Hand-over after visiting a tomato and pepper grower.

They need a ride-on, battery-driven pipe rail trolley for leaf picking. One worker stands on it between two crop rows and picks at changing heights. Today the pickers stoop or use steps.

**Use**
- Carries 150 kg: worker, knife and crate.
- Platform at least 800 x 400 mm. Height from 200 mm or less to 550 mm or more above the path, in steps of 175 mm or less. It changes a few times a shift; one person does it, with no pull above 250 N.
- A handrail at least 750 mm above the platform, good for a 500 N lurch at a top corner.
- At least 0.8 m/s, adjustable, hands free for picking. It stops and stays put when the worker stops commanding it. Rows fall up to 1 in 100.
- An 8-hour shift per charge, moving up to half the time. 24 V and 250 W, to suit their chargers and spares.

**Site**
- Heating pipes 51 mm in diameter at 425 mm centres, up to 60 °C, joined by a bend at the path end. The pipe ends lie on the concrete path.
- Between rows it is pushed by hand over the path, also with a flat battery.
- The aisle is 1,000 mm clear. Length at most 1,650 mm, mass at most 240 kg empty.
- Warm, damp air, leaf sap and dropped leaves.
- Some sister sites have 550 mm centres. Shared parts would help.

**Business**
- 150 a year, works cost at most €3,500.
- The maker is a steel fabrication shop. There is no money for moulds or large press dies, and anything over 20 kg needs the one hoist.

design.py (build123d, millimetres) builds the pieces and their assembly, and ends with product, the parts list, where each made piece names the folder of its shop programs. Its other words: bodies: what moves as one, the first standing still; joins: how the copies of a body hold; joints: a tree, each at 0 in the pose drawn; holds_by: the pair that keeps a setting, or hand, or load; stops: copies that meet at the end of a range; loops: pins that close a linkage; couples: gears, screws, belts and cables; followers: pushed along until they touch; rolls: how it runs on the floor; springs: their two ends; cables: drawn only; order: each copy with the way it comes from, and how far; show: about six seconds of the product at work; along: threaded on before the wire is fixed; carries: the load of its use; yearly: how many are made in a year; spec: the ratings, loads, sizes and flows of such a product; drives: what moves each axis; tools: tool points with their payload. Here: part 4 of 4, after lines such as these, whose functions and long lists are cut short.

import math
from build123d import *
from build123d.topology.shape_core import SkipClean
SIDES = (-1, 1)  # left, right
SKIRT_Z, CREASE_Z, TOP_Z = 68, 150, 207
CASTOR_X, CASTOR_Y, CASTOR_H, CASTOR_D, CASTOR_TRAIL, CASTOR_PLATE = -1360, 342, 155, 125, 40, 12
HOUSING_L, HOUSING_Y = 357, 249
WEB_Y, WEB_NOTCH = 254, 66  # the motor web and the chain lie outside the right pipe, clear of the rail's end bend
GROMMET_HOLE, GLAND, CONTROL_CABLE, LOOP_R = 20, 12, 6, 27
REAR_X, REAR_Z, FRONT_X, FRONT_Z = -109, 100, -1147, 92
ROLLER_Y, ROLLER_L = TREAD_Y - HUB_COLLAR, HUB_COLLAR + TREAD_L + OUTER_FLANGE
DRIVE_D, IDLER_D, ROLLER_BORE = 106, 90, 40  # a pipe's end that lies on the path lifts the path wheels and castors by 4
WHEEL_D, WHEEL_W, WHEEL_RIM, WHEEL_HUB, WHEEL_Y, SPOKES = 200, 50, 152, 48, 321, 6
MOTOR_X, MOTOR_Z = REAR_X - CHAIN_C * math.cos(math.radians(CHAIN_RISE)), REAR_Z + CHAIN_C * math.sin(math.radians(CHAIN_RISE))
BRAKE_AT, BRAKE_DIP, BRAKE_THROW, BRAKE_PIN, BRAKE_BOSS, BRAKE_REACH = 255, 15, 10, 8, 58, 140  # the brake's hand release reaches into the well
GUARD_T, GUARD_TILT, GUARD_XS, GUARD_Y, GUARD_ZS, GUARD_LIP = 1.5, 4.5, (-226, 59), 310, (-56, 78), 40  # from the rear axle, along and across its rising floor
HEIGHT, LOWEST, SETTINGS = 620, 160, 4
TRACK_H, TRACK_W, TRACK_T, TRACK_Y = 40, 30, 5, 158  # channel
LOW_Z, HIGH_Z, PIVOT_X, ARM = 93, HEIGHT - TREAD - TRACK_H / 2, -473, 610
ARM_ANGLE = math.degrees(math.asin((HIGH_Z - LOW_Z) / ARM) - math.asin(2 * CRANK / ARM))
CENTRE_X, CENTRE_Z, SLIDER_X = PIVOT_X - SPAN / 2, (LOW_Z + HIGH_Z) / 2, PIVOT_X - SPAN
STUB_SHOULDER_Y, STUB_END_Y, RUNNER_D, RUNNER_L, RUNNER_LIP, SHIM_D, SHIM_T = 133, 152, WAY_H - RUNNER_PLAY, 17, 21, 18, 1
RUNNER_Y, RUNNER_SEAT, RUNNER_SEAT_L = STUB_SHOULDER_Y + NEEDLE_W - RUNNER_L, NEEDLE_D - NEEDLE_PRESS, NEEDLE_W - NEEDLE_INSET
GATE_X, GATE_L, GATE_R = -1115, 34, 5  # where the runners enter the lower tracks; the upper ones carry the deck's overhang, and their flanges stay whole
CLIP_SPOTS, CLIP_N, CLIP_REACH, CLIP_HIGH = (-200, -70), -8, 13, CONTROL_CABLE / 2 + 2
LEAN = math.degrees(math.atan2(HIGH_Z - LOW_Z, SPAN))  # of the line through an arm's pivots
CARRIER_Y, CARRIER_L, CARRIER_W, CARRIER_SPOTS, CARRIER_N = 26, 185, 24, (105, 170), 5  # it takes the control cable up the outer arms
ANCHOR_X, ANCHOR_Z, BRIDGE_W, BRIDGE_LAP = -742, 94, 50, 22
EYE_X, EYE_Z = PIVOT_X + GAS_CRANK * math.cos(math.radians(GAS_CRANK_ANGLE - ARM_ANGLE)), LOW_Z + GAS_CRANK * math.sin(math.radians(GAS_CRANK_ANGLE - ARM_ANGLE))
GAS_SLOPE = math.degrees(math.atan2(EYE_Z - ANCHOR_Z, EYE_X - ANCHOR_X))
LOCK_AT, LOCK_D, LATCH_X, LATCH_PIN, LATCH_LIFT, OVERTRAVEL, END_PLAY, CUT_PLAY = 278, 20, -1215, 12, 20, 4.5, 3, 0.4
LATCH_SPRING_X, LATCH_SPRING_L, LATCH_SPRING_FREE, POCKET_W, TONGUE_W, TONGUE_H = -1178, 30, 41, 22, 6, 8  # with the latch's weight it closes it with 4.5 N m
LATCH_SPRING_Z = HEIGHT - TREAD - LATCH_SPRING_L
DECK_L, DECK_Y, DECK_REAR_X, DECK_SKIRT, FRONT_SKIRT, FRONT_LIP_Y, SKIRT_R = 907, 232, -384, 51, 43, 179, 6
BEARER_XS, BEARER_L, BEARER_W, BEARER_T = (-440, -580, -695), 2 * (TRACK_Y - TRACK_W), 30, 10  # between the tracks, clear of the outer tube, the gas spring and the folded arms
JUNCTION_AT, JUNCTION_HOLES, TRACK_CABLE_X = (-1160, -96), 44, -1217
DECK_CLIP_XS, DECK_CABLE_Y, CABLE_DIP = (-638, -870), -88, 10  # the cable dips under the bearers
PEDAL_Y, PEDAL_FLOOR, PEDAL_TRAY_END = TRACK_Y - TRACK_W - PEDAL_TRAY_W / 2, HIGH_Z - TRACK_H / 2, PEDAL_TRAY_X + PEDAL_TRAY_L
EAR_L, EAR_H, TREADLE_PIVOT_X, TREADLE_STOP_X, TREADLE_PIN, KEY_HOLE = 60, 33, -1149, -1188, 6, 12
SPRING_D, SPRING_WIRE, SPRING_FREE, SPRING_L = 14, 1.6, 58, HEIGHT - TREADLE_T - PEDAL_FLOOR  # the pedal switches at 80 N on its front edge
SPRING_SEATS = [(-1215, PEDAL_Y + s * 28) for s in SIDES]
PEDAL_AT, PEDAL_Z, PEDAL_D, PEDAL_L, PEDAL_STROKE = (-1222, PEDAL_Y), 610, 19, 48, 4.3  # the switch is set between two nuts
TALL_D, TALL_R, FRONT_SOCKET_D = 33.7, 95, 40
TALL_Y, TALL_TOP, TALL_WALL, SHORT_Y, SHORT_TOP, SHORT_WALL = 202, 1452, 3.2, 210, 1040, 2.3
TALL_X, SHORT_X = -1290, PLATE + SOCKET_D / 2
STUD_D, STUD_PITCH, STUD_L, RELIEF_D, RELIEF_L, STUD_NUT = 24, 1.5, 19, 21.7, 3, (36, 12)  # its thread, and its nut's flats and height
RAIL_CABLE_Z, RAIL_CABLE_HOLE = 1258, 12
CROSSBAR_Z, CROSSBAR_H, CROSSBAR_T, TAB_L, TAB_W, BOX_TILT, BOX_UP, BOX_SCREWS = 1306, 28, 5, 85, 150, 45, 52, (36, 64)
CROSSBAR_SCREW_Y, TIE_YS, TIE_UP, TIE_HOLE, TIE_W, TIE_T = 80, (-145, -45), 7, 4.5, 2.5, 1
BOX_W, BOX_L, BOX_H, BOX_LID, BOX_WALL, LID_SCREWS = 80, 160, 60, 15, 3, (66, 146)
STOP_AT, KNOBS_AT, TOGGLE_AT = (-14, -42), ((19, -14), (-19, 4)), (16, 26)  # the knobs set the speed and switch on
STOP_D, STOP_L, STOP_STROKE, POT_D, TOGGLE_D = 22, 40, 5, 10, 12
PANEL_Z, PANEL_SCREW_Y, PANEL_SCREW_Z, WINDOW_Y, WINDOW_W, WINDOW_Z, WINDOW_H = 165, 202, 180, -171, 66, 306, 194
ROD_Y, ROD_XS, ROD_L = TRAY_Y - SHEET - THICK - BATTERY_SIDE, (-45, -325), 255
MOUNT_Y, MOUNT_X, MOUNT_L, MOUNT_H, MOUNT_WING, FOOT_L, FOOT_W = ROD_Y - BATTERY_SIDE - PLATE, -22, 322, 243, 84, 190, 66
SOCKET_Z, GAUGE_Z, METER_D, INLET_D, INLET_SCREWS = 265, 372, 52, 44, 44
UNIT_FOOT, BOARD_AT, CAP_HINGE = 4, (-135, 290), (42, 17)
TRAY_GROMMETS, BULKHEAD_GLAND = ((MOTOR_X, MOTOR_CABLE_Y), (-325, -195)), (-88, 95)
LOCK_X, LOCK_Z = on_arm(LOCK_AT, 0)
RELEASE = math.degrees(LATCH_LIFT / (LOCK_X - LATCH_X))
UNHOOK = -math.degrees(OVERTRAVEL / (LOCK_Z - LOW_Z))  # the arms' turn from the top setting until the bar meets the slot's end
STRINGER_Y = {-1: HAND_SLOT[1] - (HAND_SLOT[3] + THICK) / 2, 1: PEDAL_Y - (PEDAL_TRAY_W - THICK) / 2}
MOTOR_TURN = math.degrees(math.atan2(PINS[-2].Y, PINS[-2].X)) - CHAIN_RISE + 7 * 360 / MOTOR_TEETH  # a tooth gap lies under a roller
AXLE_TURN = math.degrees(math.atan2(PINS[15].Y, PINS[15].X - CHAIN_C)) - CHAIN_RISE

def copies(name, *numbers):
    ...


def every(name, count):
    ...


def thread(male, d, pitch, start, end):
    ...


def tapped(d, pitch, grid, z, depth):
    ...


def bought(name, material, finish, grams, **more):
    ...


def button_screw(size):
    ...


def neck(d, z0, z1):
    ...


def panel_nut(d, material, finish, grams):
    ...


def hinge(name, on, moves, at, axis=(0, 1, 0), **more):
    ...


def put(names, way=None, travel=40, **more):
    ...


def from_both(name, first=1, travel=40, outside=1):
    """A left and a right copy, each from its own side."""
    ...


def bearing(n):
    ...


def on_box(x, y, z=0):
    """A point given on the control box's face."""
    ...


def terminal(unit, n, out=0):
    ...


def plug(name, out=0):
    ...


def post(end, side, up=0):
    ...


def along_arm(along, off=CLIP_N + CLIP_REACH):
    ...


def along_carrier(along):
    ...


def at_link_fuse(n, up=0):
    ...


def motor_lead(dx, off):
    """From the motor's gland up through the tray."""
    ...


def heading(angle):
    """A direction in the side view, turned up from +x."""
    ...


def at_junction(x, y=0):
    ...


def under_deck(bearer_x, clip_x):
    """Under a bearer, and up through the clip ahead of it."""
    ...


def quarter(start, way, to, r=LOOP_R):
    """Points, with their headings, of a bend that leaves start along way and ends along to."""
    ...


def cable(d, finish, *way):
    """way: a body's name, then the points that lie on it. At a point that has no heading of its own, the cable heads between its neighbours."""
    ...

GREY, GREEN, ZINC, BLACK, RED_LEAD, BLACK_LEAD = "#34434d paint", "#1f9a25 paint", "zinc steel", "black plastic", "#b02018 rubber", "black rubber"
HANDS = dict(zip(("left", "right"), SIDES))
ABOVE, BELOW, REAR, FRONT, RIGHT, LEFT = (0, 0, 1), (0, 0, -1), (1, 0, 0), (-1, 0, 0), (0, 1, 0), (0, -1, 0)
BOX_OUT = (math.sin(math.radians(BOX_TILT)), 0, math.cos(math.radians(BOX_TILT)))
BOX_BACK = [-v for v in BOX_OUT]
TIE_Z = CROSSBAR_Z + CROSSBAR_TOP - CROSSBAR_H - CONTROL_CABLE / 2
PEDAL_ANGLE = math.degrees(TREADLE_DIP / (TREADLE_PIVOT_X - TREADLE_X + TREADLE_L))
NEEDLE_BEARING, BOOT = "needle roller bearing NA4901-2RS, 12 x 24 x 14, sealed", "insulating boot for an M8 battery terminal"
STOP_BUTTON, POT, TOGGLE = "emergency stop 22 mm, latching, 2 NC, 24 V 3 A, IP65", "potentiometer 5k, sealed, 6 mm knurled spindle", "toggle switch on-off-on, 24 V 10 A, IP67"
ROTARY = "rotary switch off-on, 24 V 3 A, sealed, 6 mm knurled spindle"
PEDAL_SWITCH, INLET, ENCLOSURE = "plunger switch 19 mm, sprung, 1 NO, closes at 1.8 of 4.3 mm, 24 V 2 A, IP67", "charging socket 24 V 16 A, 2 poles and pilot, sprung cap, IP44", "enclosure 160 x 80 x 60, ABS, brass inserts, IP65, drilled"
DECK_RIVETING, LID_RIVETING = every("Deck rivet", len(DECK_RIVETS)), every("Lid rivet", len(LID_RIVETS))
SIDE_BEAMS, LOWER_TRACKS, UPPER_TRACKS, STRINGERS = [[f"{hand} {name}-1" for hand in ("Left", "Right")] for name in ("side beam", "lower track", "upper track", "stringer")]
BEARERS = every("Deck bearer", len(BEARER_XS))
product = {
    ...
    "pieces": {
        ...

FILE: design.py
        "Rail grommet": bought("rubber grommet for a 12 mm hole, 12 x 8, 4 mm panel", "rubber", BLACK_LEAD, 0.8, flexible=True),
        "Cable tie": bought("cable tie 2.5 x 100, nylon, 80 N", "PA6", BLACK, 0.2, flexible=True),
        "Crossbar screw": button_screw("M4x6"),
        "Tube plug": bought("ribbed plug for 26.9 x 2.3 pipe", "LDPE", BLACK, 2, flexible=True),
        "Rail foot nut": bought(f"thin hexagon nut M{STUD_D} x {STUD_PITCH}", "steel", ZINC, 62, threads=[thread(False, STUD_D, STUD_PITCH, (0, 0, 0), (0, 0, STUD_NUT[1]))]),
        "Rail bolt": button_screw("M6x45"),
        "Control box": bought(ENCLOSURE, "ABS", "#dfe1de plastic", 125, threads=[*tapped(4, 0.7, LID_SCREWS, BOX_H - BOX_LID, -12), *tapped(4, 0.7, BOX_SCREWS, 0, 8)]),
        "Control box lid": bought("lid of " + ENCLOSURE, "ABS", "#dfe1de plastic", 60),
        "Box screw": button_screw("M4x12"),
        "Box lid screw": button_screw("M4x20"),
        "Gland": bought("cable gland M12 x 1.5, cable 3.5 to 7 mm, nylon, IP68, with its sealing ring", "PA6", BLACK, 4, threads=[thread(True, GLAND, 1.5, (0, 0, 0), (0, 0, -8))]),
        "Gland nut": bought("gland lock nut M12 x 1.5", "brass", "nickel", 2, threads=[thread(False, GLAND, 1.5, (0, 0, 0), (0, 0, 3))]),
        "Emergency stop": bought(STOP_BUTTON, "PA6", BLACK, 35, threads=neck(STOP_D, 0, -15)),
        "Emergency stop head": bought(STOP_BUTTON, "PA6", "#d01c1c plastic", 12),
        "Emergency stop nut": panel_nut(STOP_D, "PA6", BLACK, 2),
        "Speed potentiometer": bought(POT, "brass", "nickel", 20, threads=neck(POT_D, -BOX_WALL, 4)),
        "Potentiometer spindle": bought(POT, "brass", "nickel", 4),
        "Main switch": bought(ROTARY, "PA6", BLACK, 20, threads=neck(POT_D, -BOX_WALL, 4)),
        "Main switch spindle": bought(ROTARY, "brass", "nickel", 4),
        "Spindle nut": panel_nut(POT_D, "brass", "nickel", 1),
        "Knob": bought("push-on knob 24 mm for a 6 mm knurled spindle", "ABS", BLACK, 5),
        "Direction switch": bought(TOGGLE, "PA6", BLACK, 22, threads=neck(TOGGLE_D, -BOX_WALL, 8)),
        "Direction switch lever": bought(TOGGLE, "brass", BLACK, 4),
        "Direction switch nut": panel_nut(TOGGLE_D, "brass", "nickel", 1.5),
        "Panel screw": button_screw("M8x16"),
        "Gusset screw": button_screw("M6x14"),
        "Hood nut": {"bought": "CLINCH M6"},
        "Hood screw": bought("thumb screw M6 x 8, 20 mm plastic head", "steel", BLACK, 5, threads=[thread(True, 6, 1, (0, 0, 0), (0, 0, -8))]),
        "Battery": bought("sealed lead-acid traction battery 12 V 110 Ah, M8 terminals", "PP", "#3a3d40 plastic", 33000),
        "Plus boot": bought(BOOT + ", red", "rubber", RED_LEAD, 7, flexible=True),
        "Minus boot": bought(BOOT + ", black", "rubber", BLACK_LEAD, 7, flexible=True),
        "Link fuse": bought("bolt-down fuse 50 A 32 V in its holder", "PA6", BLACK, 45),
        "Link fuse screw": button_screw("M4x8"),
        "Tie rod": {"bought": f"ROD M8x{ROD_L}"},
        "Tie rod nut": {"bought": "ISO7040 M8"},
        "Foot screw": button_screw("M6x12"),

        "Main fuse": bought("bolt-down fuse 40 A 32 V in its holder", "PA6", BLACK, 45),
        "Branch fuses": bought("two-way fuse holder 32 V with blade fuses of 20 A and 5 A", "PA6", BLACK, 40),
        "Isolator": bought("battery isolator switch 100 A 48 V", "PA6", "#b02018 plastic", 130),
        "Contactor": bought("contactor 24 V 80 A, coil 24 V 7 W", "PA6", BLACK, 330),
        "Return diode": bought("diode module 200 V 50 A, insulated base", "PA6", BLACK, 40),
        "Precharge resistor": bought("wirewound resistor 1 kohm 10 W in an aluminium case, screw terminals", "aluminium", "aluminium", 20),
        "Speed controller": bought("programmable four-quadrant DC motor controller 24 V 40 A, ramps, current limit, low-side brake output, start inhibit, tap-and-hold start", "aluminium", "black paint", 420),
        "Unit screw": button_screw("M4x8"),
        "Standoff": {"bought": "STANDOFF M3x10"},
        "Board screw": button_screw("M3x6"),
        "Battery indicator": bought("battery indicator 24 V 0.5 W, 52 mm", "ABS", BLACK, 70, threads=neck(METER_D, 0, -25)),
        "Indicator nut": panel_nut(METER_D, "PA6", BLACK, 5),
        "Charging socket": bought(INLET, "PA6", "#2b2833 plastic", 90),
        "Charging socket cap": bought(INLET, "PA6", "#8d62c4 plastic", 14),
    },
    "bodies": {
        "frame": SIDE_BEAMS,
        "drive axle": ["Drive tube-1", "Axle sprocket-1", *every("Drive roller", 2), *every("Bearing outer ring", 2), *copies("Key", 2, 3, 4), *every("Drive circlip", 3), "Set screw-2"],
        "motor output": ["Gear motor shaft-1", "Key-1", "Motor sprocket-1", "Set screw-1"],
        "release lever": ["Brake release-1", "Release handle-1"],
        **{f"{hand} path wheel": [f"Path wheel centre-{n}", f"Path wheel tyre-{n}", *copies("Bearing outer ring", n + 2, n + 4)] for n, hand in enumerate(HANDS, 1)},
        **{f"{hand} idler": [f"Idler roller-{n}", f"Idler flange-{n}", f"Idler inner hub-{n}", f"Idler outer hub-{n}", *copies("Bearing outer ring", n + 6, n + 8)] for n, hand in enumerate(HANDS, 1)},
        **{f"{hand} castor": [f"Castor fork-{n}"] for n, hand in enumerate(HANDS, 1)},
        **{f"{hand} castor wheel": [f"Castor wheel-{n}", f"Castor tyre-{n}"] for n, hand in enumerate(HANDS, 1)},
        "inner arms": [*every("Inner arm", 2), *every("Inner tube", 2), *every("Upper stub", 2), *every("Pivot bush", 4), *copies("Runner circlip", 3, 4),
                       *copies("Needle inner ring", 3, 4), *copies("Runner shim", 3, 4), *every("Cable clip", 2), *every("Clip screw", 2), *every("Spring crank", 2), "Gas spring screw-1", "Gas spring nut-1"],
        "spring tube": ["Gas spring tube-1"],
        "spring rod": ["Gas spring rod-1"],
        "lock bar": ["Lock bar-1", *every("Lock bar circlip", 2)],
        "outer arms": [*every("Outer arm", 2), "Outer tube-1", *every("Lower stub", 2), *copies("Pivot bush", 5, 6), *every("Runner circlip", 2), *every("Needle inner ring", 2), *every("Runner shim", 2),
                       "Cable carrier-1", *copies("Cable clip", 3, 4), *copies("Clip screw", 3, 4),
                       "Centre shaft-1", *every("Flag plate", 2), *every("Pin bolt", 2), *every("Flag screw", 4)],
        **{f"runner {n}": [f"Runner-{n}", f"Needle outer ring-{n}"] for n in (1, 2, 3, 4)},
        "deck": [*UPPER_TRACKS, *every("Upper boss", 2), "Deck beam-1", "Front beam-1", *every("Outrigger", 4), *every("Latch lug", 2), *every("Front socket", 2), "Pedal tray-1", *BEARERS, *STRINGERS, "Deck plate-1",
                 *DECK_RIVETING, *copies("Pivot pin", 3, 4), *copies("Flag plate", 5, 6), *copies("Pin bolt", 5, 6), *copies("Flag screw", 9, 10, 11, 12),
                 "Latch screw-1", "Latch nut-1", "Latch spring-1", *copies("Cable clip", 5, 6), *every("Pedal spring", 2), "Pedal switch-1", *every("Pedal switch nut", 2), "Junction box-1",
                 *every("Deck screw", 7), *every("Deck nut", 7), "Track grommet-1", "Socket grommet-1", "Rail grommet-1", *every("Rail foot", 2), *every("Rail foot nut", 2),
                 "Tall rail-1", "Crossbar-1", *every("Crossbar screw", 2), *every("Cable tie", 2), "Gland nut-1", "Control box-1", "Control box lid-1",
                 *every("Box screw", 4), *every("Box lid screw", 4), "Gland-1", "Emergency stop-1", "Emergency stop nut-1", "Speed potentiometer-1", "Main switch-1",
                 *every("Spindle nut", 2), "Direction switch-1", "Direction switch nut-1"],
        "latch": ["Latch-1", "Release pad-1"],
        "treadle": ["Treadle-1", *every("Treadle screw", 4)],
        "plunger": ["Pedal switch plunger-1"],
        "stop head": ["Emergency stop head-1"],
        "speed knob": ["Potentiometer spindle-1", "Knob-1"],
        "main knob": ["Main switch spindle-1", "Knob-2"],
        "direction lever": ["Direction switch lever-1"],
        "socket cap": ["Charging socket cap-1"],
    },
    "joins": [
        *[[a, b, "weld"] for n in (1, 2) for a, b in (
            *[(SIDE_BEAMS[n - 1], piece) for piece in ("Rear plate-1", "Bulkhead-1", "Battery tray-1", f"Arch strip-{n}", f"Yoke strut-{n}", f"Castor plate-{n}")],
            (f"Yoke strut-{n}", "Yoke tube-1"), (f"Yoke strut-{n}", f"Castor plate-{n}"), (f"Nose plate-{n}", f"Castor plate-{n}"),
            *[(LOWER_TRACKS[n - 1], piece) for piece in ("Bulkhead-1", "Yoke tube-1", f"Lower boss-{n}", "Spring bridge-1")],
            (f"Nut strip-{n}", "Battery tray-1"), (f"Tray nut-{n}", "Battery tray-1"), (f"Rear plate nut-{n}", "Rear plate-1"),
            (f"Anchor lug-{n}", "Spring bridge-1"), (f"Spring crank-{n}", "Inner tube-1"),
            (f"Inner arm-{n}", "Inner tube-1"), (f"Inner arm-{n}", "Inner tube-2"), (f"Inner arm-{n}", f"Upper stub-{n}"),
            (f"Outer arm-{n}", "Outer tube-1"), (f"Outer arm-{n}", f"Lower stub-{n}"),
            *[(UPPER_TRACKS[n - 1], piece) for piece in ("Deck beam-1", "Front beam-1", f"Upper boss-{n}", *copies("Outrigger", n, n + 2), *BEARERS)],
            *[(STRINGERS[n - 1], piece) for piece in (("Front beam-1", "Pedal tray-1")[n - 1], BEARERS[-1])],
            (f"Idler flange-{n}", f"Idler roller-{n}"), (f"Rail foot-{n}", "Tall rail-1"),
            ("Front beam-1", f"Latch lug-{n}"), ("Front beam-1", f"Front socket-{n}"), ("Rear panel-1", f"Gusset-{n}"), ("Rear panel-1", f"Rear socket-{n}"))],
        *[[a, b, "weld"] for a in ("Motor web-1", "Battery tray-1") for b in ("Rear plate-1", "Bulkhead-1")],
        ["Motor web-1", SIDE_BEAMS[1], "weld"], ["Cable carrier-1", "Outer tube-1", "weld"], ["Release pad-1", "Latch-1", "weld"], ["Crossbar-1", "Tall rail-1", "weld"],
        *[["Pedal tray-1", piece, "weld"] for piece in ("Front beam-1", UPPER_TRACKS[1], "Latch lug-2", "Latch nut-1")], *[[nut, "Rear panel-1", "weld"] for nut in every("Rail nut", 4)],
        *[[f"Buffer-{n + 1}", LOWER_TRACKS[n % 2], "glue"] for n in range(4)],
        *[[f"Bearing outer ring-{n + 2 * k}", seat, "press"] for n in (1, 2) for k, seat in enumerate(("Drive tube-1", *2 * [f"Path wheel centre-{n}"], f"Idler inner hub-{n}", f"Idler outer hub-{n}"))],
        *[[f"Idler {end} hub-{n}", f"Idler roller-{n}", "press"] for n in (1, 2) for end in ("inner", "outer")],
        *[[f"Pivot bush-{n + 2 * k}", f"{seat}-{n}", "press"] for n in (1, 2) for k, seat in enumerate(("Inner arm", "Inner arm", "Outer arm"))],
        *[[f"Needle outer ring-{n}", f"Runner-{n}", "press"] for n in (1, 2, 3, 4)],
        *[[f"Hood nut-{n}", f"Gusset-{n}", "press"] for n in (1, 2)],
        *[[f"Standoff-{n}", "Electrics plate-1", "press"] for n in (1, 2, 3, 4)],
        ["Knob-1", "Potentiometer spindle-1", "press"], ["Knob-2", "Main switch spindle-1", "press"],
        *[[tube_end, "Short rail-1", "press"] for tube_end in every("Tube plug", 2)], *[[tie, "Crossbar-1", "tie"] for tie in every("Cable tie", 2)],
        *[[f"{pole} boot-{n}", f"Battery-{n}", "press"] for pole in ("Plus", "Minus") for n in (1, 2)],
        *[[grommet, "Battery tray-1", "snap"] for grommet in every("Tray grommet", 2)], ["Track grommet-1", UPPER_TRACKS[0], "snap"], ["Rail grommet-1", "Tall rail-1", "snap"],
        *[[clip, "Lock bar-1", "snap"] for clip in every("Lock bar circlip", 2)], ["Socket grommet-1", "Rail foot-1", "press"],
    ],
    "joints": [
        hinge("travel", "frame", "drive axle", (REAR_X, 0, REAR_Z)),
        hinge("motor", "frame", "motor output", (MOTOR_X, WEB_Y, MOTOR_Z)),
        # The hand release latches the brake open, so that the trolley can be pushed without power.
        hinge("brake release", "frame", "release lever", (MOTOR_X, WEB_Y - BRAKE_AT, MOTOR_Z), heading(90 + BRAKE_DIP), range=[0, BRAKE_THROW], holds_by=["Gear motor case-1", "Brake release-1"]),
        # The latch holds the deck at 620, 467 and 313 mm, and at 160 it lies on its buffers; between these the gas spring and the hand carry it, though the range is stepless
        hinge("lift", "frame", "inner arms", (PIVOT_X, 0, LOW_Z), LEFT, range=[UNHOOK, ARM_ANGLE], after={"release": RELEASE}, holds_by=["Latch-1", "Lock bar-1"]),
        hinge("lock bar", "inner arms", "lock bar", (LOCK_X, 0, LOCK_Z)),
        hinge("spring eye", "inner arms", "spring tube", (EYE_X, 0, EYE_Z)),
        {"name": "gas spring", "type": "slide", "on": "spring tube", "moves": "spring rod", "at": [ANCHOR_X, 0, ANCHOR_Z], "axis": list(heading(180 + GAS_SLOPE))},
        hinge("scissor", "inner arms", "outer arms", (CENTRE_X, 0, CENTRE_Z)),
        hinge("deck pivot", "outer arms", "deck", (PIVOT_X, 0, HIGH_Z)),
        # Its spring and its weight close the latch: to 0 at the top setting, and to -1.5 and -3.5 degrees at the next two, which the range leaves out
        hinge("release", "deck", "latch", (LATCH_X, 0, HIGH_Z), LEFT, range=[0, RELEASE], after={"lift": UNHOOK}),
        *[hinge(f"runner {n + 1}", arms, f"runner {n + 1}", (SLIDER_X, SIDES[n % 2] * (RUNNER_Y + RUNNER_L / 2), z)) for n, (arms, z) in enumerate(2 * [("outer arms", LOW_Z)] + 2 * [("inner arms", HIGH_Z)])],
        *[joint for hand, s in HANDS.items() for joint in (
            hinge(f"{hand} path wheel", "frame", f"{hand} path wheel", (REAR_X, s * (WHEEL_Y + WHEEL_HUB / 2), REAR_Z)),
            hinge(f"{hand} idler", "frame", f"{hand} idler", (FRONT_X, s * (ROLLER_Y + ROLLER_L / 2), FRONT_Z)),
            hinge(f"{hand} swivel", "frame", f"{hand} castor", (CASTOR_X, s * CASTOR_Y, CASTOR_H - 10), ABOVE),
            hinge(f"{hand} castor wheel", f"{hand} castor", f"{hand} castor wheel", (CASTOR_X - CASTOR_TRAIL, s * CASTOR_Y, CASTOR_D / 2)))],
        hinge("pedal", "deck", "treadle", (TREADLE_PIVOT_X, 0, HIGH_Z), LEFT, range=[0, PEDAL_ANGLE]),
        {"name": "pedal switch", "type": "slide", "on": "deck", "moves": "plunger", "at": [*PEDAL_AT, PEDAL_Z], "axis": list(BELOW), "range": [0, PEDAL_STROKE]},
        {"name": "emergency stop", "type": "slide", "on": "deck", "moves": "stop head", "at": on_box(*STOP_AT), "axis": BOX_BACK, "range": [0, STOP_STROKE], "holds_by": ["Emergency stop-1", "Emergency stop head-1"]},
        hinge("speed", "deck", "speed knob", on_box(*KNOBS_AT[0]), BOX_OUT, range=[-135, 135], holds_by=["Speed potentiometer-1", "Potentiometer spindle-1"]),
        hinge("main switch", "deck", "main knob", on_box(*KNOBS_AT[1]), BOX_OUT, range=[0, 60], holds_by=["Main switch-1", "Main switch spindle-1"]),
        hinge("direction", "deck", "direction lever", on_box(*TOGGLE_AT, 4), range=[-15, 15], holds_by=["Direction switch-1", "Direction switch lever-1"]),
        hinge("cap", "frame", "socket cap", (MOUNT_X + CAP_HINGE[1], WINDOW_Y, SOCKET_Z + CAP_HINGE[0]), LEFT, range=[0, 95], holds_by=["Charging socket-1", "Charging socket cap-1"]),
    ],
    "stops": [
        {"joint": "lift", "at": ARM_ANGLE, "between": [UPPER_TRACKS[0], "Buffer-1"]},
        {"joint": "lift", "at": UNHOOK, "between": ["Lock bar-1", "Latch-1"]},
        {"joint": "release", "at": 0, "between": ["Latch-1", "Lock bar-1"]},
        {"joint": "release", "at": RELEASE, "between": ["Latch-1", "Deck plate-1"]},
        {"joint": "pedal", "at": 0, "between": ["Treadle screw-3", "Pedal tray-1"]},
        {"joint": "pedal", "at": PEDAL_ANGLE, "between": ["Treadle-1", "Pedal tray-1"]},
    ],
    "loops": [
        {"between": ["frame", "runner 2"], "type": "slot", "at": [SLIDER_X, RUNNER_Y + RUNNER_L / 2, LOW_Z], "axis": [0, 1, 0], "along": [1, 0, 0]},
        {"between": ["deck", "runner 4"], "type": "slot", "at": [SLIDER_X, RUNNER_Y + RUNNER_L / 2, HIGH_Z], "axis": [0, 1, 0], "along": [1, 0, 0]},
        {"between": ["frame", "spring rod"], "at": [ANCHOR_X, 0, ANCHOR_Z], "axis": [0, 1, 0]},
    ],
    "couples": [{"follows": "motor", "drive": "travel", "between": ["Motor sprocket-1", "Axle sprocket-1"], "belt": "Chain-1"}],
    "followers": [{"joint": "pedal switch", "between": ["Pedal switch plunger-1", "Treadle-1"], "toward": -1}],
    "rolls": {"along": [1, 0, 0], "wheels": [[f"{hand} {wheel}", f"{rubber}-{n}"] for n, hand in enumerate(HANDS, 1) for wheel, rubber in (("path wheel", "Path wheel tyre"), ("castor wheel", "Castor tyre"))]},
    "springs": [
        *[{"copy": f"Pedal spring-{n}", "from": ["deck", [*seat, PEDAL_FLOOR]], "to": ["treadle", [*seat, PEDAL_FLOOR + SPRING_L]]} for n, seat in enumerate(SPRING_SEATS, 1)],
        {"copy": "Latch spring-1", "from": ["latch", [LATCH_SPRING_X, 0, LATCH_SPRING_Z]], "to": ["deck", [LATCH_SPRING_X, 0, LATCH_SPRING_Z + LATCH_SPRING_L]]},
    ],
    "drives": [{"joint": "travel", "by": ["Gear motor case-1", "Gear motor shaft-1"], "rated": 12.2, "peak": 30, "speed": 1000, "brake": True}],
    "tools": [{"on": "Deck plate-1", "at": [DECK_REAR_X - DECK_L / 2, 0, HEIGHT], "payload_kg": 150}],
    "carries": [{"on": ["Deck plate-1"], "newtons": 1500}],
    # Traction rail: two 12 V 110 Ah batteries in series through the 50 A link fuse, 24 V, 40 A peak, 6 mm2: plus - main fuse - isolator - contactor - speed controller - minus. Each post has a boot.
    # The return diode lies across the contactor, so that braking current reaches the batteries when it is open. The precharge resistor beside it keeps the controller's capacitors charged,
    # so that it closes without inrush; both have 4 mm2 leads, and no thin lead touches the traction rail.
    # Control rail: 24 V, 0.8 A, from the isolator through the 5 A branch fuse to J1 of the interlock board, which has a 1.5 A fuse of its own. No two of its plugs are alike.
    # Gear motor (13 A rated, 32 A peak): the speed controller's outputs, two 4 mm2 leads through the tray.
    # Brake (0.46 A) and its hand release's microswitch: a four-core lead to J7. The stop loop feeds the brake's plus, and the controller switches its minus (J4).
    # Emergency stop and main switch: in series with the contactor's coil and the brake's (J2, relay K1, J3, J7), so that either cuts the drive and closes the brake, whatever the controller does.
    # The stop's second contact breaks the minus of K1 and of the contactor, so that it still works if two cores of the first loop are shorted.
    # Pedal switch, direction switch and speed potentiometer: the ten-core control cable to J2, on by J4 to the controller's inputs.
    # The controller starts only when the pedal is tapped and, within a second, pressed and held; it stops when the pedal is let go, and after a minute of holding.
    # The control cable has a slack bight over the scissor's lower pivot and a wide U beside each of the other two, whose long leg twists as the arms turn.
    # Charging socket: across the batteries, behind the main fuse and the 20 A branch fuse; the plug opens its pilot contact (J5), K1 drops and blocks travel, as it does with the brake released by hand. Battery indicator: J6.
    # The isolator is for service: like the fuses it lies under the hood, which lifts off after two thumb screws.
    # The batteries are valve-regulated, and vent through the rear panel's window and the hood's open top corners.
    "cables": [
        *[cable(6, finish, "frame", post(1, s), post(1, s, 20), (-60, ROD_Y + s * 115, 498), (at_link_fuse(n)[0], ROD_Y + s * 30, 500), at_link_fuse(n, 12), at_link_fuse(n)) for s, finish, n in ((-1, RED_LEAD, 1), (1, BLACK_LEAD, 0))],
        cable(6, RED_LEAD, "frame", post(-1, 1), post(-1, 1, 20), (-320, 130, 520), (-322, -140, 520), (-322, -211, 460), terminal("fuse", 0, 12), terminal("fuse", 0)),
        cable(6, RED_LEAD, "frame", terminal("fuse", 1), terminal("fuse", 1, 14), (-321, -220, 350), terminal("isolator", 0, 8), terminal("isolator", 0)),
        cable(6, RED_LEAD, "frame", terminal("isolator", 1), terminal("isolator", 1, 10), (-251, -226, 270), terminal("contactor", 0, 5), terminal("contactor", 0)),
        cable(6, RED_LEAD, "frame", terminal("contactor", 1), terminal("contactor", 1, 6), (-238, -228, 342), terminal("controller", 0, 10), terminal("controller", 0)),
        cable(6, BLACK_LEAD, "frame", terminal("controller", 1), terminal("controller", 1, 6), (-258, -215, 460), (-290, -160, 510), post(-1, -1, 22), post(-1, -1)),
        *[cable(5, finish, "frame", *motor_lead(dx, 1.5), (-235 + 3 * dx, -224, 275), (-205 + 4 * dx, -226, 335), terminal("controller", n, 12), terminal("controller", n))
          for finish, dx, n in ((RED_LEAD, -2.7, 2), (BLACK_LEAD, 2.7, 3))],
        cable(4, BLACK_LEAD, "frame", *motor_lead(0, -3.2), (-235, -212, 242), (-185, -190, 262), plug("J7", 12), plug("J7")),
        *[cable(d, finish, "frame", start, (start[0], start[1] - 10, start[2]), ((start[0] + end[0]) / 2, MOUNT_Y - out, (start[2] + end[2]) / 2), (end[0], end[1] - 8, end[2]), end) for d, finish, start, end, out in (
            (6, RED_LEAD, terminal("fuse", 1), terminal("branch", 0), 85), (6, RED_LEAD, terminal("isolator", 1), terminal("branch", 2), 98),
            (4, RED_LEAD, terminal("diode", 0), terminal("contactor", 1), 66), (4, RED_LEAD, terminal("diode", 1), terminal("contactor", 0), 80),
            (4, RED_LEAD, terminal("resistor", 0), terminal("isolator", 1), 58), (4, RED_LEAD, terminal("resistor", 1), terminal("diode", 0), 48),
            (2.5, RED_LEAD, plug("J1"), terminal("branch", 3), 60), (2.5, BLACK_LEAD, plug("J1"), terminal("controller", 1), 78),
            (4, BLACK_LEAD, plug("J3"), terminal("contactor", 2), 68), (5, BLACK_LEAD, plug("J4"), terminal("controller", 4), 62))],
        cable(3, BLACK_LEAD, "frame", plug("J5"), plug("J5", 10), (-90, WINDOW_Y - 8, SOCKET_Z + 22), (MOUNT_X - 42, WINDOW_Y, SOCKET_Z + 10), (MOUNT_X - 34, WINDOW_Y, SOCKET_Z + 10)),
        cable(4, BLACK_LEAD, "frame", plug("J6"), plug("J6", 16), (-100, -196, 335), (MOUNT_X - 55, WINDOW_Y, GAUGE_Z), (MOUNT_X - 45, WINDOW_Y, GAUGE_Z)),
        *[cable(4, finish, "frame", (MOUNT_X - 34, WINDOW_Y + s * 9, SOCKET_Z - 5), (MOUNT_X - 46, WINDOW_Y + s * 9, SOCKET_Z - 5), *way, terminal(unit, 1, 14), terminal(unit, 1))
          for s, finish, way, unit in ((-1, RED_LEAD, [(-105, -215, 300), (-112, -212, 360)], "branch"), (1, BLACK_LEAD, [(-130, -211, 310), (-215, -236, 405)], "controller"))],
        cable(CONTROL_CABLE, BLACK_LEAD, "frame", plug("J2"), plug("J2", 14), (-175, -208, 238), (-240, -222, 228), (-300, -216, 248), (*TRAY_GROMMETS[1], TOP_Z + 10), (*TRAY_GROMMETS[1], TOP_Z - 15),
              (-318, -150, 112), (-322, -108, 97), (10 - HOUSING_L, *BULKHEAD_GLAND), (-24 - HOUSING_L, *BULKHEAD_GLAND), (-408, -72, 95), (-463, -39, 113), (-497, -60, 117),
              "inner arms", *[along_arm(spot + s * 10) for spot in CLIP_SPOTS for s in SIDES], *quarter(along_arm(-38, 8), heading(160 - ARM_ANGLE), RIGHT),
              "outer arms", *[along_carrier(spot - s * 10) for spot in CARRIER_SPOTS[::-1] for s in SIDES], *quarter(along_carrier(50), heading(LEAN), LEFT),
              "deck", *[spot for xs in zip(BEARER_XS[1:], DECK_CLIP_XS) for spot in under_deck(*xs)], (-1085, DECK_CABLE_Y, 608, *FRONT), (*at_junction(28), *FRONT)),
        cable(4, BLACK_LEAD, "deck", *quarter(at_junction(-28, 7.5), FRONT, BELOW, 20), (-1210, -82, 573), (-1218, STRINGER_Y[-1], 566), (-1228, -20, 568), (-1226, 30, 564), (PEDAL_AT[0], PEDAL_Y - PEDAL_D / 2, PEDAL_Z - PEDAL_L + 3)),
        cable(CONTROL_CABLE, BLACK_LEAD, "deck", *quarter(at_junction(-28, -7.5), FRONT, LEFT), (TRACK_CABLE_X, -TRACK_Y, HIGH_Z + 2, *LEFT), (-1221, -183, 587), (-1232, -200, 560),
              *quarter((TALL_X + LOOP_R, -TALL_Y, 532), FRONT, ABOVE), *[(TALL_X, -TALL_Y, z) for z in (650, 900, RAIL_CABLE_Z - 90)],
              *quarter((TALL_X, -TALL_Y - 6, RAIL_CABLE_Z - 22), ABOVE, RIGHT, 22), *[(TALL_X, y + s * 8, TIE_Z) for y in TIE_YS for s in SIDES],
              *quarter((TALL_X, -LOOP_R, TIE_Z), RIGHT, heading(170)), *quarter(on_box(LOOP_R, 0, -BOX_H - 20 - LOOP_R), heading(180 - BOX_TILT), BOX_OUT), (*on_box(0, 0, 8 - BOX_H), *BOX_OUT), on_box(-4, -14, 24 - BOX_H), on_box(STOP_AT[0] + 3, STOP_AT[1] + 11, 8 - STOP_L)),
        *[cable(2.5, finish, "deck", on_box(*STOP_AT, -STOP_L), on_box(*STOP_AT, -STOP_L - 3), on_box(STOP_AT[0], STOP_AT[1] + 10, -STOP_L - 8), on_box(at[0], at[1] - 12, -STOP_L - 3), on_box(*at, -depth - 6), on_box(*at, -depth))
          for finish, at, depth in ((BLACK_LEAD, KNOBS_AT[0], 17), (RED_LEAD, KNOBS_AT[1], 27), (RED_LEAD, TOGGLE_AT, 27))],
    ],
    "order": [  # each weldment is coated before its first bought piece other than a weld nut goes in; the cables are drawn in as their way closes
        put(SIDE_BEAMS[0]), put(["Rear plate-1", "Bulkhead-1"], RIGHT, 200), put("Motor web-1", ABOVE, 150), put("Battery tray-1", ABOVE, 80),
        put(every("Nut strip", 2), ABOVE, 60), put(every("Tray nut", 2), BELOW), put(every("Rear plate nut", 2), FRONT),
        put(LOWER_TRACKS, FRONT), *from_both("Lower boss", outside=-1), put("Spring bridge-1", BELOW), put(every("Anchor lug", 2), ABOVE), put("Yoke tube-1", FRONT, 60), put(every("Yoke strut", 2), FRONT, 60), put(SIDE_BEAMS[1], RIGHT, 150),
        put(every("Castor plate", 2), FRONT, 80), put(every("Nose plate", 2), FRONT), put(every("Arch strip", 2), BELOW, 160), put(every("Buffer", 4), ABOVE),
        put(every("Tray grommet", 2), ABOVE), put("Gland-2", FRONT), put("Gland nut-2", REAR),
        put(["Gear motor case-1", "Gear motor shaft-1", "Brake release-1"], path=[[0, -52, 0], [0, 0, -150]]), put("Motor nut plate-1", RIGHT, 50), put(every("Motor bolt", 4), path=[[0, -300, 0], [0, 0, -180]]),
        put("Release handle-1", heading(180 + BRAKE_DIP), 60), put("Key-1", heading(MOTOR_TURN), 10), put("Motor sprocket-1", RIGHT), put("Set screw-1", heading(MOTOR_TURN), 12),
        *[{"group": f"{hand} path wheel", "steps": [put([f"Path wheel centre-{n}", f"Path wheel tyre-{n}"]), put(bearing(n + 2), (0, -s, 0)), put(f"Hub spacer-{n}", (0, s, 0)), put(bearing(n + 4), (0, s, 0))]}
          for n, (hand, s) in enumerate(HANDS.items(), 1)],
        {"group": "rear axle", "steps": [
            put("Drive tube-1"), put(copies("Key", 2, 3), heading(AXLE_TURN), 10), *from_both("Drive roller", travel=135), *from_both("Drive circlip", travel=75), put("Drive circlip-3", RIGHT, 45),
            put("Key-4", heading(AXLE_TURN), 10), put("Axle sprocket-1", RIGHT, 45), put("Set screw-2", heading(AXLE_TURN - 90), 12), put(bearing(1), LEFT), put("Rear axle-1", RIGHT, 720), put(bearing(2), RIGHT, 90),
            *from_both("Inner spacer", travel=80), *[put(f"@{hand} path wheel", (0, s, 0), 70) for hand, s in HANDS.items()], *from_both("Outer spacer")]},
        put("@rear axle", BELOW, 180), put(every("Axle shim", 2), BELOW, 70), *from_both("Axle bolt"), put("Chain-1", in_place="opened"), put("Chain guard-1", heading(-90 - GUARD_TILT), 150), put(every("Guard screw", 2), LEFT),
        *[step for n, (hand, s) in enumerate(HANDS.items(), 1) for step in (
            {"group": f"{hand} idler", "steps": [put(f"Idler roller-{n}"), put(f"Idler flange-{n}", (0, s, 0), 80), put(f"Idler inner hub-{n}", (0, -s, 0)), put(f"Idler outer hub-{n}", (0, s, 0)),
                                                 put(bearing(n + 6), (0, -s, 0)), put(f"Stub axle-{n}", (0, s, 0), 180), put(bearing(n + 8), (0, s, 0), 90),
                                                 put(f"Axle circlip-{n}", (0, -s, 0)), put(f"Axle circlip-{n + 2}", (0, s, 0), 80)]},
            put(f"@{hand} idler", BELOW, 110), put(f"Axle shim-{n + 2}", BELOW, 70), put(f"Axle bolt-{n + 2}", (0, s, 0)), put(f"Axle bolt-{n + 4}", path=[[0, -s * 50, 0], [0, 0, 150]]),
            put([f"Castor {part}-{n}" for part in ("stem", "fork", "wheel", "tyre")], BELOW, 30))],
        *[{"group": f"runner {n}", "steps": [put(f"Runner-{n}"), put([f"Needle inner ring-{n}", f"Needle outer ring-{n}"], (0, SIDES[(n - 1) % 2], 0))]} for n in (1, 2, 3, 4)],
        {"group": "inner frame", "steps": [put("Inner arm-1"), put(every("Inner tube", 2), RIGHT), put(every("Spring crank", 2), RIGHT, 120), put("Inner arm-2", RIGHT), *from_both("Upper stub"), *from_both("Pivot bush"), *from_both("Pivot bush", 3),
                                           put(every("Cable clip", 2), RIGHT), put(every("Clip screw", 2), RIGHT),
                                           put("@runner 3", LEFT), put("@runner 4", RIGHT), *from_both("Runner shim", 3), *from_both("Runner circlip", 3)]},
        {"group": "outer frame", "steps": [
            put("Outer arm-1"), put("Outer tube-1", RIGHT), put("Outer arm-2", RIGHT), put("Cable carrier-1", heading(180 + LEAN), 20), *from_both("Lower stub"), *from_both("Pivot bush", 5),
            put(copies("Cable clip", 3, 4), LEFT, 20), put(copies("Clip screw", 3, 4), LEFT, 20), put("@runner 1", LEFT), put("@runner 2", RIGHT), *from_both("Runner shim"), *from_both("Runner circlip")]},
        {"group": "pedal tray", "steps": [put("Pedal tray-1"), put("Latch nut-1", RIGHT, 20)]},
        {"group": "pedal switch", "steps": [put(["Pedal switch-1", "Pedal switch plunger-1"]), put("Pedal switch nut-1", BELOW, 25)]},
        {"group": "deck frame", "steps": [
            put("Deck beam-1"), put(UPPER_TRACKS[0], FRONT), put(BEARERS, RIGHT), put(UPPER_TRACKS[1], RIGHT, 110), put("Front beam-1", FRONT), *from_both("Upper boss", outside=-1), *from_both("Outrigger"), *from_both("Outrigger", 3),
            put(every("Latch lug", 2), REAR), put(every("Front socket", 2), FRONT), put("@pedal tray", BELOW, 50), put(STRINGERS, BELOW, 50), put("Track grommet-1", LEFT),
            put(copies("Deck screw", 6, 7), BELOW), put(copies("Deck nut", 6, 7), ABOVE, 45), put("@pedal switch", ABOVE, 60), put("Pedal switch nut-2", BELOW),
            put(every("Pedal spring", 2), ABOVE, 45), put("Treadle-1", ABOVE, 50), put(copies("Treadle screw", 1, 3), LEFT), put(copies("Treadle screw", 2, 4), RIGHT, 50)]},
        {"group": "scissor", "steps": [  # the inner frame goes in askew between the upper tracks, astride the stringers, and is turned straight so that its runners swing into them
            put("@deck frame"), put("@inner frame", turn={"at": [SLIDER_X, 0, HIGH_Z], "axis": list(ABOVE), "angle": 37}, path=[[0, 0, -80]]),
            put("@outer frame", heading(-LEAN), 400), put("Centre shaft-1", RIGHT, 240),
            *from_both("Flag plate"), *from_both("Pin bolt"), put(copies("Flag screw", 1, 2), LEFT), put(copies("Flag screw", 3, 4), RIGHT),
            *from_both("Pivot pin", 3, 70), *from_both("Flag plate", 5), *from_both("Pin bolt", 5), put(copies("Flag screw", 9, 10), LEFT), put(copies("Flag screw", 11, 12), RIGHT)]},
        put("@scissor", turn={"at": [SLIDER_X, 0, LOW_Z], "axis": list(LEFT), "angle": 10}, path=[[GATE_X - SLIDER_X, 0, 0], [0, 0, 150]]),

        *from_both("Pivot pin", travel=70), *from_both("Flag plate", 3), *from_both("Pin bolt", 3), put(copies("Flag screw", 5, 6), LEFT), put(copies("Flag screw", 7, 8), RIGHT),
        put(["Gas spring tube-1", "Gas spring rod-1"], heading(90 + GAS_SLOPE), 40),
        *[put(every(name, 2), path=[[0, y, 0], [40, 0, 0], [0, 0, 150]]) for name, y in (("Gas spring screw", -45), ("Gas spring nut", 20))],
        {"group": "latch", "steps": [put("Latch-1"), put("Release pad-1", LEFT)]},
        put("@latch", BELOW, 110), put("Latch screw-1", path=[[0, -100, 0], [0, 0, -60]]), put("Lock bar-1", RIGHT, 220), put(every("Lock bar circlip", 2), REAR, 20), put("Latch spring-1", ABOVE),
        {"group": "control lid", "steps": [
            put("Control box lid-1"), put(["Emergency stop-1", "Emergency stop head-1"], BOX_OUT, 45), put("Emergency stop nut-1", BOX_BACK, 45),
            put(["Speed potentiometer-1", "Potentiometer spindle-1"], BOX_BACK), put(["Main switch-1", "Main switch spindle-1"], BOX_BACK), put(every("Spindle nut", 2), BOX_OUT), put(every("Knob", 2), BOX_OUT),
            put(["Direction switch-1", "Direction switch lever-1"], BOX_BACK), put("Direction switch nut-1", BOX_OUT)]},
        {"group": "control box", "steps": [put("Control box-1"), put("Gland-1", BOX_BACK), put("Gland nut-1", BOX_OUT, 50), put("@control lid", BOX_OUT), put(every("Box lid screw", 4), BOX_OUT)]},
        {"group": "tall rail", "steps": [put("Tall rail-1"), put(every("Rail foot", 2), BELOW, 50), put("Crossbar-1", FRONT), put("@control box", path=[[22.5 * v for v in BOX_OUT], [100 * BOX_OUT[2], 0, -100 * BOX_OUT[0]]]), put(every("Box screw", 4), BOX_BACK), put("Rail grommet-1", RIGHT),
                                         put(every("Crossbar screw", 2), REAR), put(every("Cable tie", 2), in_place="tied")]},
        put("@tall rail", ABOVE, 70), put(every("Rail foot nut", 2), BELOW, 20), put("Socket grommet-1", BELOW, 15),
        {"group": "deck plate", "steps": [put("Deck plate-1"), put(every("Deck screw", 5), ABOVE), put(["Junction box-1", *copies("Cable clip", 5, 6)], BELOW), put(every("Deck nut", 5), BELOW)]},
        put("@deck plate", path=[[0, 0, 60], [100, 0, 0]]), put(DECK_RIVETING, ABOVE),
        {"group": "electrics", "steps": [
            put("Electrics plate-1"), put(every("Standoff", 4), RIGHT), put(["Main fuse-1", "Isolator-1", "Contactor-1", "Speed controller-1", "Branch fuses-1", "Return diode-1", "Precharge resistor-1", "Interlock board-1"], LEFT),
            put(every("Unit screw", 14), LEFT, 60), put(every("Board screw", 4), LEFT), put(["Charging socket-1", "Charging socket cap-1"], REAR), put(copies("Unit screw", 15, 16, 17, 18), REAR),
            put("Battery indicator-1", REAR, 50), put("Indicator nut-1", FRONT, 45)]},
        put("@electrics", ABOVE, 80), put(every("Foot screw", 2), ABOVE, 250),
        put(every("Battery", 2), ABOVE, 260), put("Battery clamp-1", ABOVE), put(every("Tie rod", 2), ABOVE, 260), put(copies("Tie rod nut", 1, 3), BELOW, 16), put(copies("Tie rod nut", 2, 4), ABOVE),
        put("Link fuse-1", ABOVE), put(every("Link fuse screw", 2), ABOVE), put(every("Plus boot", 2) + every("Minus boot", 2), ABOVE),
        {"group": "rear panel", "steps": [put("Rear panel-1"), put(every("Gusset", 2), FRONT), put(every("Rear socket", 2), REAR), put(every("Rail nut", 4), FRONT), *from_both("Hood nut")]},
        put("@rear panel", REAR, 150), put(every("Panel screw", 2), REAR), put(copies("Gusset screw", 1, 3), LEFT), put(copies("Gusset screw", 2, 4), RIGHT),
        {"group": "hood", "steps": [put("Hood-1"), put("Lid-1", ABOVE, 60), put(LID_RIVETING, ABOVE), put("Lid joist-1", BELOW, 420), put(every("Joist rivet", 2), ABOVE)]},
        put("@hood", ABOVE, 430), *from_both("Hood screw"), put("Short rail-1", ABOVE, 90), put(every("Rail bolt", 4), REAR, 50), put(every("Tube plug", 2), BELOW, 20),
    ],
    "show": [
        {"move": {"left swivel": 40, "right swivel": 40}, "seconds": 0.5},
        {"move": {"left swivel": 0, "right swivel": 0, "main switch": 60, "direction": 15, "speed": 90}, "seconds": 0.5},
        {"move": {"pedal": PEDAL_ANGLE}, "seconds": 0.3},
        {"move": {"roll": round(2 * math.pi * DRIVE_D), "travel": 720, **{f"{hand} idler": round(720 * DRIVE_D / IDLER_D) for hand in HANDS}}, "seconds": 1.8},
        {"move": {"pedal": 0, "lift": UNHOOK}, "seconds": 0.3},
        {"move": {"release": RELEASE}, "seconds": 0.3},
        {"move": {"lift": ARM_ANGLE}, "seconds": 1.4},
        {"move": {"lift": UNHOOK}, "seconds": 1.4},
        {"move": {"release": 0}, "seconds": 0.2},
        {"move": {"lift": 0}, "seconds": 0.2},
    ],
    "spec": {"grams": 214000, "volts": 24, "watts": 250, "run_hours": 8,
             "loads": [{"on": "Tall rail-1", "newtons": 500, "way": list(FRONT), "at": [TALL_X, TALL_Y - TALL_R, TALL_TOP]}]},  # a rider who lurches against a corner of the rail
}
